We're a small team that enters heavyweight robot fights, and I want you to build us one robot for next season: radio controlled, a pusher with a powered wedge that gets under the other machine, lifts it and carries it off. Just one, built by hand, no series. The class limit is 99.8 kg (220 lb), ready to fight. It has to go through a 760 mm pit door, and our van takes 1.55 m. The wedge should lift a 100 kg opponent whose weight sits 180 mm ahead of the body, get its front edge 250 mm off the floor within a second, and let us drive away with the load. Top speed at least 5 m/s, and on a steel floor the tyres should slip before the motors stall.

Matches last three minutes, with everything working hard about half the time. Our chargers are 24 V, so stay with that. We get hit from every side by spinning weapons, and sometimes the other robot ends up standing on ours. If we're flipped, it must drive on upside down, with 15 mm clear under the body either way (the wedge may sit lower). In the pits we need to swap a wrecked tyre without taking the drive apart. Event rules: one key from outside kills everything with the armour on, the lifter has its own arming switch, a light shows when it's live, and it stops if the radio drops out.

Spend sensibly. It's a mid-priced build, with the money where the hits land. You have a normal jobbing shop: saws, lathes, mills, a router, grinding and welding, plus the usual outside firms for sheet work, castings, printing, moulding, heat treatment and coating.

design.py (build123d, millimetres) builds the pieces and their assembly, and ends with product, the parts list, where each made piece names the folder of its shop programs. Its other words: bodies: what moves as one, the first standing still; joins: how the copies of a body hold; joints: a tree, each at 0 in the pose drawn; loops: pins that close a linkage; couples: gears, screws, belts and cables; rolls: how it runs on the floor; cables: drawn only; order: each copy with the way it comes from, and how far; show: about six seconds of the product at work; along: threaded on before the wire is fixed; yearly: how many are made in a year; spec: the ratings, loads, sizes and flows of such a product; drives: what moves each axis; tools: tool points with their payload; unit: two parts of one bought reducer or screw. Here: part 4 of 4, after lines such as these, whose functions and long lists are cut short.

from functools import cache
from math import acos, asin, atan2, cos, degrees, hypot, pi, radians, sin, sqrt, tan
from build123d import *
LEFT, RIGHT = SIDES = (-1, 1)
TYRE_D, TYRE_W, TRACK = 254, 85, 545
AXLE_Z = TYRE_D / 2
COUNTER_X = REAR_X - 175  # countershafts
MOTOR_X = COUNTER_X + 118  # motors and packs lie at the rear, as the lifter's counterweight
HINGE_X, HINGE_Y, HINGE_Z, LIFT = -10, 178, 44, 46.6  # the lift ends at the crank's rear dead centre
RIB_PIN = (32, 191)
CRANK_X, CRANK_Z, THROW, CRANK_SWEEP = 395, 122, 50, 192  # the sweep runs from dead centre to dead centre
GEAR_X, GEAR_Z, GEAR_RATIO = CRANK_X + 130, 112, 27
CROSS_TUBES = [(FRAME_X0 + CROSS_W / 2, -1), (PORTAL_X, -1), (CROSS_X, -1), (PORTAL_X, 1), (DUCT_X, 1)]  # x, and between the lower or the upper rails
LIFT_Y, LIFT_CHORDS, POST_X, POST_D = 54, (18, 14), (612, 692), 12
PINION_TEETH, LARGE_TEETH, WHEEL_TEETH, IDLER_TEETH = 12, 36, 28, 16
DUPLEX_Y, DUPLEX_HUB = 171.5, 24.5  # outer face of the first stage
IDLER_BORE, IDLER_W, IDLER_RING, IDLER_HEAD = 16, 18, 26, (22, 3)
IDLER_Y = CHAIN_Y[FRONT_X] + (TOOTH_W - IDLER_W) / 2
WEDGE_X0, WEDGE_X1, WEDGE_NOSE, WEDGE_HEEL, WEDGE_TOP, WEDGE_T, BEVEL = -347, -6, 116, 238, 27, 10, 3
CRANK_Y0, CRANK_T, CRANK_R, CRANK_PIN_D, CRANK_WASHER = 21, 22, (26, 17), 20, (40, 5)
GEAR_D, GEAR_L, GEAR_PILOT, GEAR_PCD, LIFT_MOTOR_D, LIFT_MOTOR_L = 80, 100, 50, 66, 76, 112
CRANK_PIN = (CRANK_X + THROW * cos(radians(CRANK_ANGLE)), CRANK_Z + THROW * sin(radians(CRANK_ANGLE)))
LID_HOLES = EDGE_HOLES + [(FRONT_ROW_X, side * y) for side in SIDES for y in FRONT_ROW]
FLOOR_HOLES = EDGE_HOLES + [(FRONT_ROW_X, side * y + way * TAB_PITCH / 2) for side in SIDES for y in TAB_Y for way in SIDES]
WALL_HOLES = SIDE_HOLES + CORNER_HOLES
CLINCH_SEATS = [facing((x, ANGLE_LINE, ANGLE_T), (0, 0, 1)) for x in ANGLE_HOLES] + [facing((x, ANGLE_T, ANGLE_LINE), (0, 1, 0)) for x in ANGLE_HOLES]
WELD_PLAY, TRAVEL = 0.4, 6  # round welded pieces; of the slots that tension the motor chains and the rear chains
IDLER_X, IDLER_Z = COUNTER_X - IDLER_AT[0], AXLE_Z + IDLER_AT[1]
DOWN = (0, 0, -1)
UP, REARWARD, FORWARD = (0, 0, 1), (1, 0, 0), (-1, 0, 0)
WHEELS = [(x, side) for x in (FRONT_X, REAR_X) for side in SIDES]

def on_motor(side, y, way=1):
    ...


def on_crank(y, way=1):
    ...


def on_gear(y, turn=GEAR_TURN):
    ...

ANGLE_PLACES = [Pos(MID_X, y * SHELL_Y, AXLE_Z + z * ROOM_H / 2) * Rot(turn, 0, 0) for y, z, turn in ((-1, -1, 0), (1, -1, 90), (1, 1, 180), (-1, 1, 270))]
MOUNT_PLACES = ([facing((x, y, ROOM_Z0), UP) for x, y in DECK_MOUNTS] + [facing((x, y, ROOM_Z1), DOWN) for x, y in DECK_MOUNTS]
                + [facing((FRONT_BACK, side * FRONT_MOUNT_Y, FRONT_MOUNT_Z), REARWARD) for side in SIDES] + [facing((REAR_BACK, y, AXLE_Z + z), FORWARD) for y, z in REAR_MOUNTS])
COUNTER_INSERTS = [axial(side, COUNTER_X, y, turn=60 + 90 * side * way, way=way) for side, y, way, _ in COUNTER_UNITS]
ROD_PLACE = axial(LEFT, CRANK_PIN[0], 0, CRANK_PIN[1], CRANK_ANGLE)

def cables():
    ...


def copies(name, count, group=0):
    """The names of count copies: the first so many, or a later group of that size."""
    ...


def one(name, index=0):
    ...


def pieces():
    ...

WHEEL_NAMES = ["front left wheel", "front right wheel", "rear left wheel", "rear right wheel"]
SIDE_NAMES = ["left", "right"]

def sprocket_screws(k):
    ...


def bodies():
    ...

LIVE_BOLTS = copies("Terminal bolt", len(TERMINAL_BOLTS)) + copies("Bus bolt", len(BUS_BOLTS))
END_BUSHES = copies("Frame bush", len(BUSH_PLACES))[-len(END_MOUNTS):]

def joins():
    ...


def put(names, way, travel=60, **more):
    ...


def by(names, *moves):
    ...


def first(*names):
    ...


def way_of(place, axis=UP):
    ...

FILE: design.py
def order():
    # "wound": a chain is laid on and closed by its connecting link
    outward, inward = [(0, side, 0) for side in SIDES], [(0, -side, 0) for side in SIDES]
    left, right = outward
    steps = []

    def group(name, *inside):
        steps.append({"group": name, "steps": list(inside)})
        return "@" + name

    def screwed(k, start, end):
        return [put(copies(name, len(WALL_HOLES), k)[start:end], outward[k]) for name in ("Wall washer", "Wall screw")]

    def girder(k):
        rails = [group(f"rail {n + 1}", first(one("Rail", n)), put(copies("Frame bush", 4, n), UP, 20)) for n in (2 * k, 2 * k + 1)]
        return [first(one("Side plate", k)), *[put(names, outward[k]) for names in (*rails, one("Axle web", k), copies("Axle plate", 4)[k::2], copies("Axle sleeve", 4)[k::2])]]

    # the frame is welded first
    steps += girder(0) + [put("Conduit-1", left), put(copies("Cross tube", len(CROSS_TUBES)), right), put("Lift plate-1", right, 220), put(copies("Tray bar", 2), right)]
    steps += [put(group("right girder", *girder(1)), right), put(copies("Hinge plate", 2), FORWARD), put(END_BUSHES[:2], FORWARD, 20), put("Rear bulkhead-1", REARWARD), put(END_BUSHES[2:], REARWARD, 20)]
    steps += [put(copies("Mount lug", 4, k) + copies("Post", 4, k), outward[k]) for k in range(2)]
    mounts = copies("Rubber mount", len(MOUNT_PLACES))
    steps += [put(names, way) for names, way in ((mounts[:8], DOWN), (mounts[8:16], UP), (mounts[16:18], FORWARD), (mounts[18:], REARWARD))]
    steps += [put(["Inner grommet-1", "Outer grommet-1"], right, 15), put(copies("Cable grommet", 2), DOWN, 15)]
    for k in range(2):
        block = group(f"hinge block {k + 1}", first(one("Hinge block", k)), put(one("Hinge bush", k), outward[k]))
        steps += [put(block, FORWARD), put(copies("Hinge bolt", 2, k), REARWARD, 30), *[by(one("Axle", n), (0, 145 * inward[k][1], 0), (-40, 0, 0), (0, 0, 200)) for n in (k, k + 2)],
                  put(copies("Axle collar", 4)[k::2], outward[k], 120)]
    # controllers
    caps = copies("Terminal cap", len(LIVE_BOLTS))
    tray = group("tray", first("Tray-1"), put([*copies("Drive controller", 2), "Lift controller-1"], UP), put(copies("Controller screw", 12), DOWN), put(copies("Bus bar", 2), UP),
                 put(copies("Bus lug", 4) + copies("Upright lug", 4) + copies("Lift lug", 2), UP), put(["Radio fuse-1", "Ring terminal-1"], UP),
                 put(LIVE_BOLTS[:8] + LIVE_BOLTS[16:], UP), put(caps[:8] + caps[16:], UP))
    steps += [put(copies("Isolator", 4), UP, 200), by(tray, (0, 0, 10), (130, 0, 0), (0, 0, 200)), put(copies("Tray screw", 4), UP, 200)]
    # lifter drive
    housings = [group(f"crank housing {k + 1}", first(one("Crank housing", k)), put([one("Crank bearing", k), one("Crank bearing ring", k)], outward[k], 30)) for k in range(2)]
    steps += [put(housings[0], right, 30), put(copies("Housing screw", 4), right, 25), by(copies("Housing nut", 4), (0, -25, 0), (0, 0, 200))]
    steps += [put(["Lift motor-1", "Lift armature-1", "Lift output-1"], right, 320), put(copies("Gearbox screw", 4), left, 20), put("Motor clamp-1", right), put(copies("Clamp screw", 2), right)]
    steps += [by("Clamp nut-1", (0, -12, 0), (0, 0, -100)), by("Clamp nut-2", (0, -12, 0), (40, 0, 0), (0, 0, 160))]
    steps += [put("Pinch screw-1", FORWARD, 30), put("Lift key-1", way_of(on_gear(0), REARWARD), 10), put("Lift pinion-1", left, 120), put("Lift set screw-1", way_of(on_gear(0), right), 10)]
    shaft = group("crankshaft", first("Crankshaft-1"), put("Sensor magnet-1", left, 15))
    steps += [put("Crank sprocket-1", UP, 200), put(shaft, left, 160), put(housings[1], left), put(copies("Housing screw", 2, 2), left), put("Sensor plate-1", left), put(copies("Sensor plate screw", 2), left)]
    steps += [by(copies("Housing nut", 4, 1)[::2], (0, 15, 0), (0, 0, 200)), by("Housing nut-6", (0, 15, 0), (40, 0, 0), (0, 0, 200)), by("Housing nut-8", (0, 15, 0), (40, 0, 0), (0, 0, 200))]
    steps += [put("Angle sensor-1", left), put(copies("Sensor screw", 2), left), put("Crank set screw-1", way_of(on_crank(0), right), 15)]
    crank = group("crank", first("Crank-1"), put("Crank pin-1", left))
    rod_end = group("rod end", first("Rod end-1", "Rod end ball-1"), put("Link nut-1", way_of(ROD_PLACE, REARWARD), 40))
    link = group("link", first("Link-1"), put(rod_end, way_of(ROD_PLACE, FORWARD), 30))
    steps += [by(crank, (0, CRANK_T, 0), (0, 0, 200)), put("Crank washer-1", right, 20), put("Crank screw-1", right, 30), {"put": ["Lift chain-1"], "in_place": "wound"}]
    steps += [put(link, right, 20), put("Link washer-1", right, 20), put("Link screw-1", right, 20)]
    # drive
    for k, side in enumerate(SIDE_NAMES):
        out, back, keyed = outward[k], inward[k], way_of(on_motor(SIDES[k], 0), REARWARD)
        steps += [put([one("Counter bearing", 2 * k), one("Counter bearing ring", 2 * k)], back, 30), put(copies("Bearing screw", 2, 2 * k), out), put(copies("Bearing nut", 2, 2 * k), back, 20)]
        motor = group(f"{side} motor", first(one("Drive motor", k), one("Drive rotor", k)), put(one("Motor key", k), keyed, 10), put(one("Motor pinion", k), out), put(one("Motor set screw", k), DOWN, 10))
        steps += [by(motor, (0, 35 * back[1], 0), (-TRAVEL, 0, 0), (0, 0, 200)), put(copies("Motor washer", 4, k), out), put(copies("Motor screw", 4, k), out)]
        shaft = group(f"{side} countershaft", first(one("Countershaft", k)), put([one("Short key", k), one("Long key", k)], keyed, 10), put(one("Counter sprocket", k), back),
                      put(one("Counter set screw", k), DOWN, 20), *[put(name, out, 80) for name in reversed(copies("Chain pinion", 2, k))], put(copies("Pinion set screw", 2, k), UP, 10))
        steps += [put(shaft, out, 120), put(one("Bearing set screw", 2 * k), way_of(COUNTER_INSERTS[2 * k], right), 30), {"put": [one("Motor chain", k)], "in_place": "wound"}]
    for k, name in enumerate(WHEEL_NAMES):
        out, back = outward[k % 2], inward[k % 2]
        bearings = [[one("Wheel bearing inner", n), one("Wheel bearing outer", n)] for n in (2 * k, 2 * k + 1)]
        rim = group(name + " rim", first(one("Inner rim", k)), put(one("Tyre", k), out, 100), put(one("Outer rim", k), out), put(copies("Rim screw", 3, k), out))
        wheel = group(name, first(one("Hub", k)), put(bearings[0], out, 110), put([one("Inner spacer", k), one("Outer spacer", k)], out, 100), put(bearings[1], out),
                      *[put(one("Sprocket spacer", k - 2), back)] * (k > 1), put(one("Wheel sprocket", k), back), put(sprocket_screws(k), back), put(rim, out, 80), put(copies("Hub bolt", 3, k), out))
        steps += [put(wheel, out, 130), put(one("End washer", k), out), put(one("End bolt", k), out)]
    for k, side in enumerate(SIDE_NAMES):
        out, back = outward[k], inward[k]
        idler = group(f"{side} idler", first(one("Idler pin", k)), put([one("Idler", k), one("Idler ring", k)], out), put(one("Idler spacer", k), out))
        radio = [put(copies("Standoff", 4), back), put("Radio board-1", out), put(copies("Board screw", 4), out), put("Receiver pad-1", out), put("Receiver-1", out)]
        plate = group(f"{side} outer plate", first(one("Outer plate", k)), *radio * (k == 0), put([one("Counter bearing", 2 * k + 1), one("Counter bearing ring", 2 * k + 1)], out),
                      put(copies("Bearing screw", 2, 2 * k + 1), back), put(copies("Bearing nut", 2, 2 * k + 1), out), put(idler, back), put(one("Idler washer", k), out), put(one("Idler screw", k), out))
        steps += [put(plate, out, 80), put(copies("Post screw", 4, k), out), put(one("Bearing set screw", 2 * k + 1), way_of(COUNTER_INSERTS[2 * k + 1], right), 10)]
        steps += [{"put": [one(chain, k)], "in_place": "wound"} for chain in ("Rear chain", "Wheel chain")]
    steps += [put("Outer grommet-2", left, 15)]
    # front wall and wedge
    for k, side in enumerate(SIDE_NAMES):
        wall = group(f"{side} front wall", first(one("Front wall", k)), put([one("Front flange", k), *copies("Floor tab", 2, k)[:1]], REARWARD), put(one("Floor tab", 2 * k + 1), REARWARD), put(one("Corner flange", k), outward[k]))
        steps += [put(wall, FORWARD, 80), put(one("Front mount screw", k), FORWARD)]
    wedge = group("wedge", first("Wedge plate-1"), put(["Rib-1", *copies("Clevis", 2)], UP), put("Rib bush-1", right, 20), put(copies("Tooth", 2), FORWARD), put(copies("Rib screw", 4) + copies("Tooth screw", 4) + copies("Clevis screw", 4), DOWN),
                  put(copies("Clevis nut", 4), UP))
    steps += [put(wedge, FORWARD, 100), *[put(one("Hinge pin", k), outward[k], 70) for k in range(2)], put(copies("Hinge clip", 2), UP, 25)]
    steps += [by("Link pin-1", (0, 40, 0), (30, 0, 0), (0, 0, 100)), put("Link clip-1", REARWARD, 25)]
    # electrics
    steps += [by(names[2 * k:2 * k + 2], (0, 16 * inward[k][1], 0), (0, 0, 120)) for k in range(2) for names in (copies("Straight lug", 4), LIVE_BOLTS[8:12], caps[8:12])]
    steps += [put("Main switch-1", UP), put(copies("Main switch screw", 2), right), put(copies("Switch lug", 4), UP), put(LIVE_BOLTS[12:16], UP), put(caps[12:16], UP)]
    boxes = [group(f"battery box {k + 1}", first(one("Battery box", k)), put([one("Pack spacer", k), *copies("Battery pad", 2, k)], inside), put(copies("Box screw", 2, k), outside))
             for k, (inside, outside) in enumerate(((UP, DOWN), (DOWN, UP)))]
    steps += [put(boxes[0], DOWN), put(copies("Box bolt", 4), DOWN), put(copies("Battery", 2), UP, 200), put(copies("Plus plug", 2) + copies("Minus plug", 2), FORWARD, 20)]
    steps += [put(boxes[1], UP), put(copies("Box bolt", 4, 1), UP)]
    # the rest of the shell
    wall = group("rear wall", first("Rear wall-1"), put(copies("Rear flange", 2), FORWARD))
    steps += [put(wall, REARWARD), put(copies("Rear mount screw", 4), REARWARD), put("Floor-1", DOWN), put(copies("Floor washer", 8), DOWN), put(copies("Floor mount screw", 8), DOWN)]
    angles = [group(f"edge angle {k + 1}", first(one("Edge angle", k)), *[put(copies("Clinch nut", 6, 2 * k + n), way_of(place * CLINCH_SEATS[6 * n]), 3) for n in range(2)]) for k, place in enumerate(ANGLE_PLACES)]
    switch = [put("Arming switch-1", right), put("Switch cover-1", left), put(copies("Switch screw", 4), left)]
    for k, (side, lower, upper) in enumerate(zip(SIDE_NAMES, angles[:2], (angles[3], angles[2]))):
        wall = group(f"{side} wall", first(f"{side.capitalize()} wall-1"), put(lower, inward[k]), put(upper, inward[k]), *screwed(k, 0, 12), *switch * (k == 0))
        steps += [put(wall, outward[k], 80), *screwed(k, 15, 21)]
    bumper = group("bumper", first("Bumper-1"), *[put(one("Bumper lug", k), outward[k]) for k in range(2)])
    steps += [*[put(copies(name, len(FLOOR_HOLES)), DOWN) for name in ("Wide washer", "Floor screw")], put(bumper, REARWARD, 80), *screwed(0, 12, 15), *screwed(1, 12, 15)]
    lid = group("lid", first("Lid-1"), put(copies("Cap nut", 2), DOWN, 5))
    return steps + [put(lid, UP), put(copies("Lid screw", len(LID_HOLES)) + copies("Lid mount screw", 8), UP), put("Lid cap-1", UP), put(copies("Cap screw", 2), UP)]


def hinge(name, x, y, z, moves=None, on="frame", axis=(0, -1, 0), **more):
    return {"name": name, "type": "hinge", "on": on, "moves": moves or name, "at": [x, y, z], "axis": list(axis), **more}


PAYLOAD_KG, PAYLOAD_AT = 100, [-180, 0, WEDGE_TOP]

product = {
    "name": "Heavyweight combat robot with electric wedge lifter",
    "yearly": 1,
    "pieces": pieces(),
    "bodies": bodies(),
    "joins": joins(),
    "joints": [
        *[hinge(name, x, side * TRACK / 2, AXLE_Z) for name, (x, side) in zip(WHEEL_NAMES, WHEELS)],
        *[hinge(f"{name} {shaft}", x, side * DUPLEX_Y, AXLE_Z) for name, side in zip(SIDE_NAMES, SIDES) for shaft, x in (("countershaft", COUNTER_X), ("rotor", MOTOR_X))],
        *[hinge(f"{name} idler", IDLER_X, side * (IDLER_Y + IDLER_W / 2), IDLER_Z) for name, side in zip(SIDE_NAMES, SIDES)],
        hinge("lift crank", CRANK_X, -LIFT_Y, CRANK_Z, "crank", range=[0, CRANK_SWEEP]),  # the controller's range; should the crank overrun, it clears all round
        hinge("lift pinion", GEAR_X, -LIFT_Y, GEAR_Z), hinge("lift rotor", GEAR_X, GEAR_L - LIFT_Y, GEAR_Z),
        hinge("link", CRANK_PIN[0], 0, CRANK_PIN[1], on="crank"),
        hinge("wedge", HINGE_X, 0, HINGE_Z, axis=(0, 1, 0), range=[0, LIFT])],
    "loops": [{"between": ["link", "wedge"], "at": [RIB_PIN[0], 0, RIB_PIN[1]], "axis": [0, 1, 0]}],
    "couples": [
        *[couple for k, side in enumerate(SIDE_NAMES) for couple in (
            {"follows": f"{side} countershaft", "drive": WHEEL_NAMES[k], "between": [one("Chain pinion", 2 * k), one("Wheel sprocket", k)], "belt": one("Wheel chain", k), "ratio": WHEEL_TEETH / PINION_TEETH},
            {"follows": f"{side} idler", "drive": f"{side} countershaft", "between": [one("Idler", k), one("Chain pinion", 2 * k)], "belt": one("Wheel chain", k), "ratio": PINION_TEETH / IDLER_TEETH},
            {"follows": WHEEL_NAMES[k + 2], "drive": f"{side} countershaft", "between": [one("Wheel sprocket", k + 2), one("Chain pinion", 2 * k + 1)], "belt": one("Rear chain", k), "ratio": PINION_TEETH / WHEEL_TEETH},
            {"follows": f"{side} rotor", "drive": f"{side} countershaft", "between": [one("Motor pinion", k), one("Counter sprocket", k)], "belt": one("Motor chain", k), "ratio": LARGE_TEETH / PINION_TEETH})],
        {"follows": "lift pinion", "drive": "lift crank", "between": ["Lift pinion-1", "Crank sprocket-1"], "belt": "Lift chain-1", "ratio": LARGE_TEETH / PINION_TEETH},
        {"follows": "lift rotor", "drive": "lift pinion", "ratio": GEAR_RATIO, "between": ["Lift armature-1", "Lift output-1"], "unit": True}],
    "rolls": {"along": [-1, 0, 0], "wheels": [[name, one("Tyre", k)] for k, name in enumerate(WHEEL_NAMES)]},
    "drives": [  # a drive motor's torque is shared by the two wheels of its side, and is listed at the front one
        *[{"joint": WHEEL_NAMES[k], "by": [one("Drive motor", k), one("Drive rotor", k)], "rated": 80, "peak": 140, "speed": 2570} for k in range(2)],
        {"joint": "lift crank", "by": ["Lift motor-1", "Lift armature-1"], "rated": 200, "peak": 600, "speed": 444}],
    "tools": [{"on": "Wedge plate-1", "at": PAYLOAD_AT, "payload_kg": PAYLOAD_KG}],
    "cables": cables(),
    "order": order(),
    "show": [{"move": {"roll": 400}, "seconds": 1.2}, {"move": {"lift crank": CRANK_SWEEP}, "seconds": 1}, {"move": {"roll": 800}, "seconds": 1.5},
             {"move": {"lift crank": 0}, "seconds": 1}, {"move": {"roll": 0}, "seconds": 1.5}],
    # The chains can be reached through the open wheel wells, as on such robots: it is handled only with the main switch open.
    "spec": {"grams": 98300, "size": [1382, 683, TYRE_D], "volts": 24, "run_hours": 0.05,
             "loads": [{"on": "Wedge plate-1", "newtons": 981, "way": list(DOWN), "at": PAYLOAD_AT}]},
}
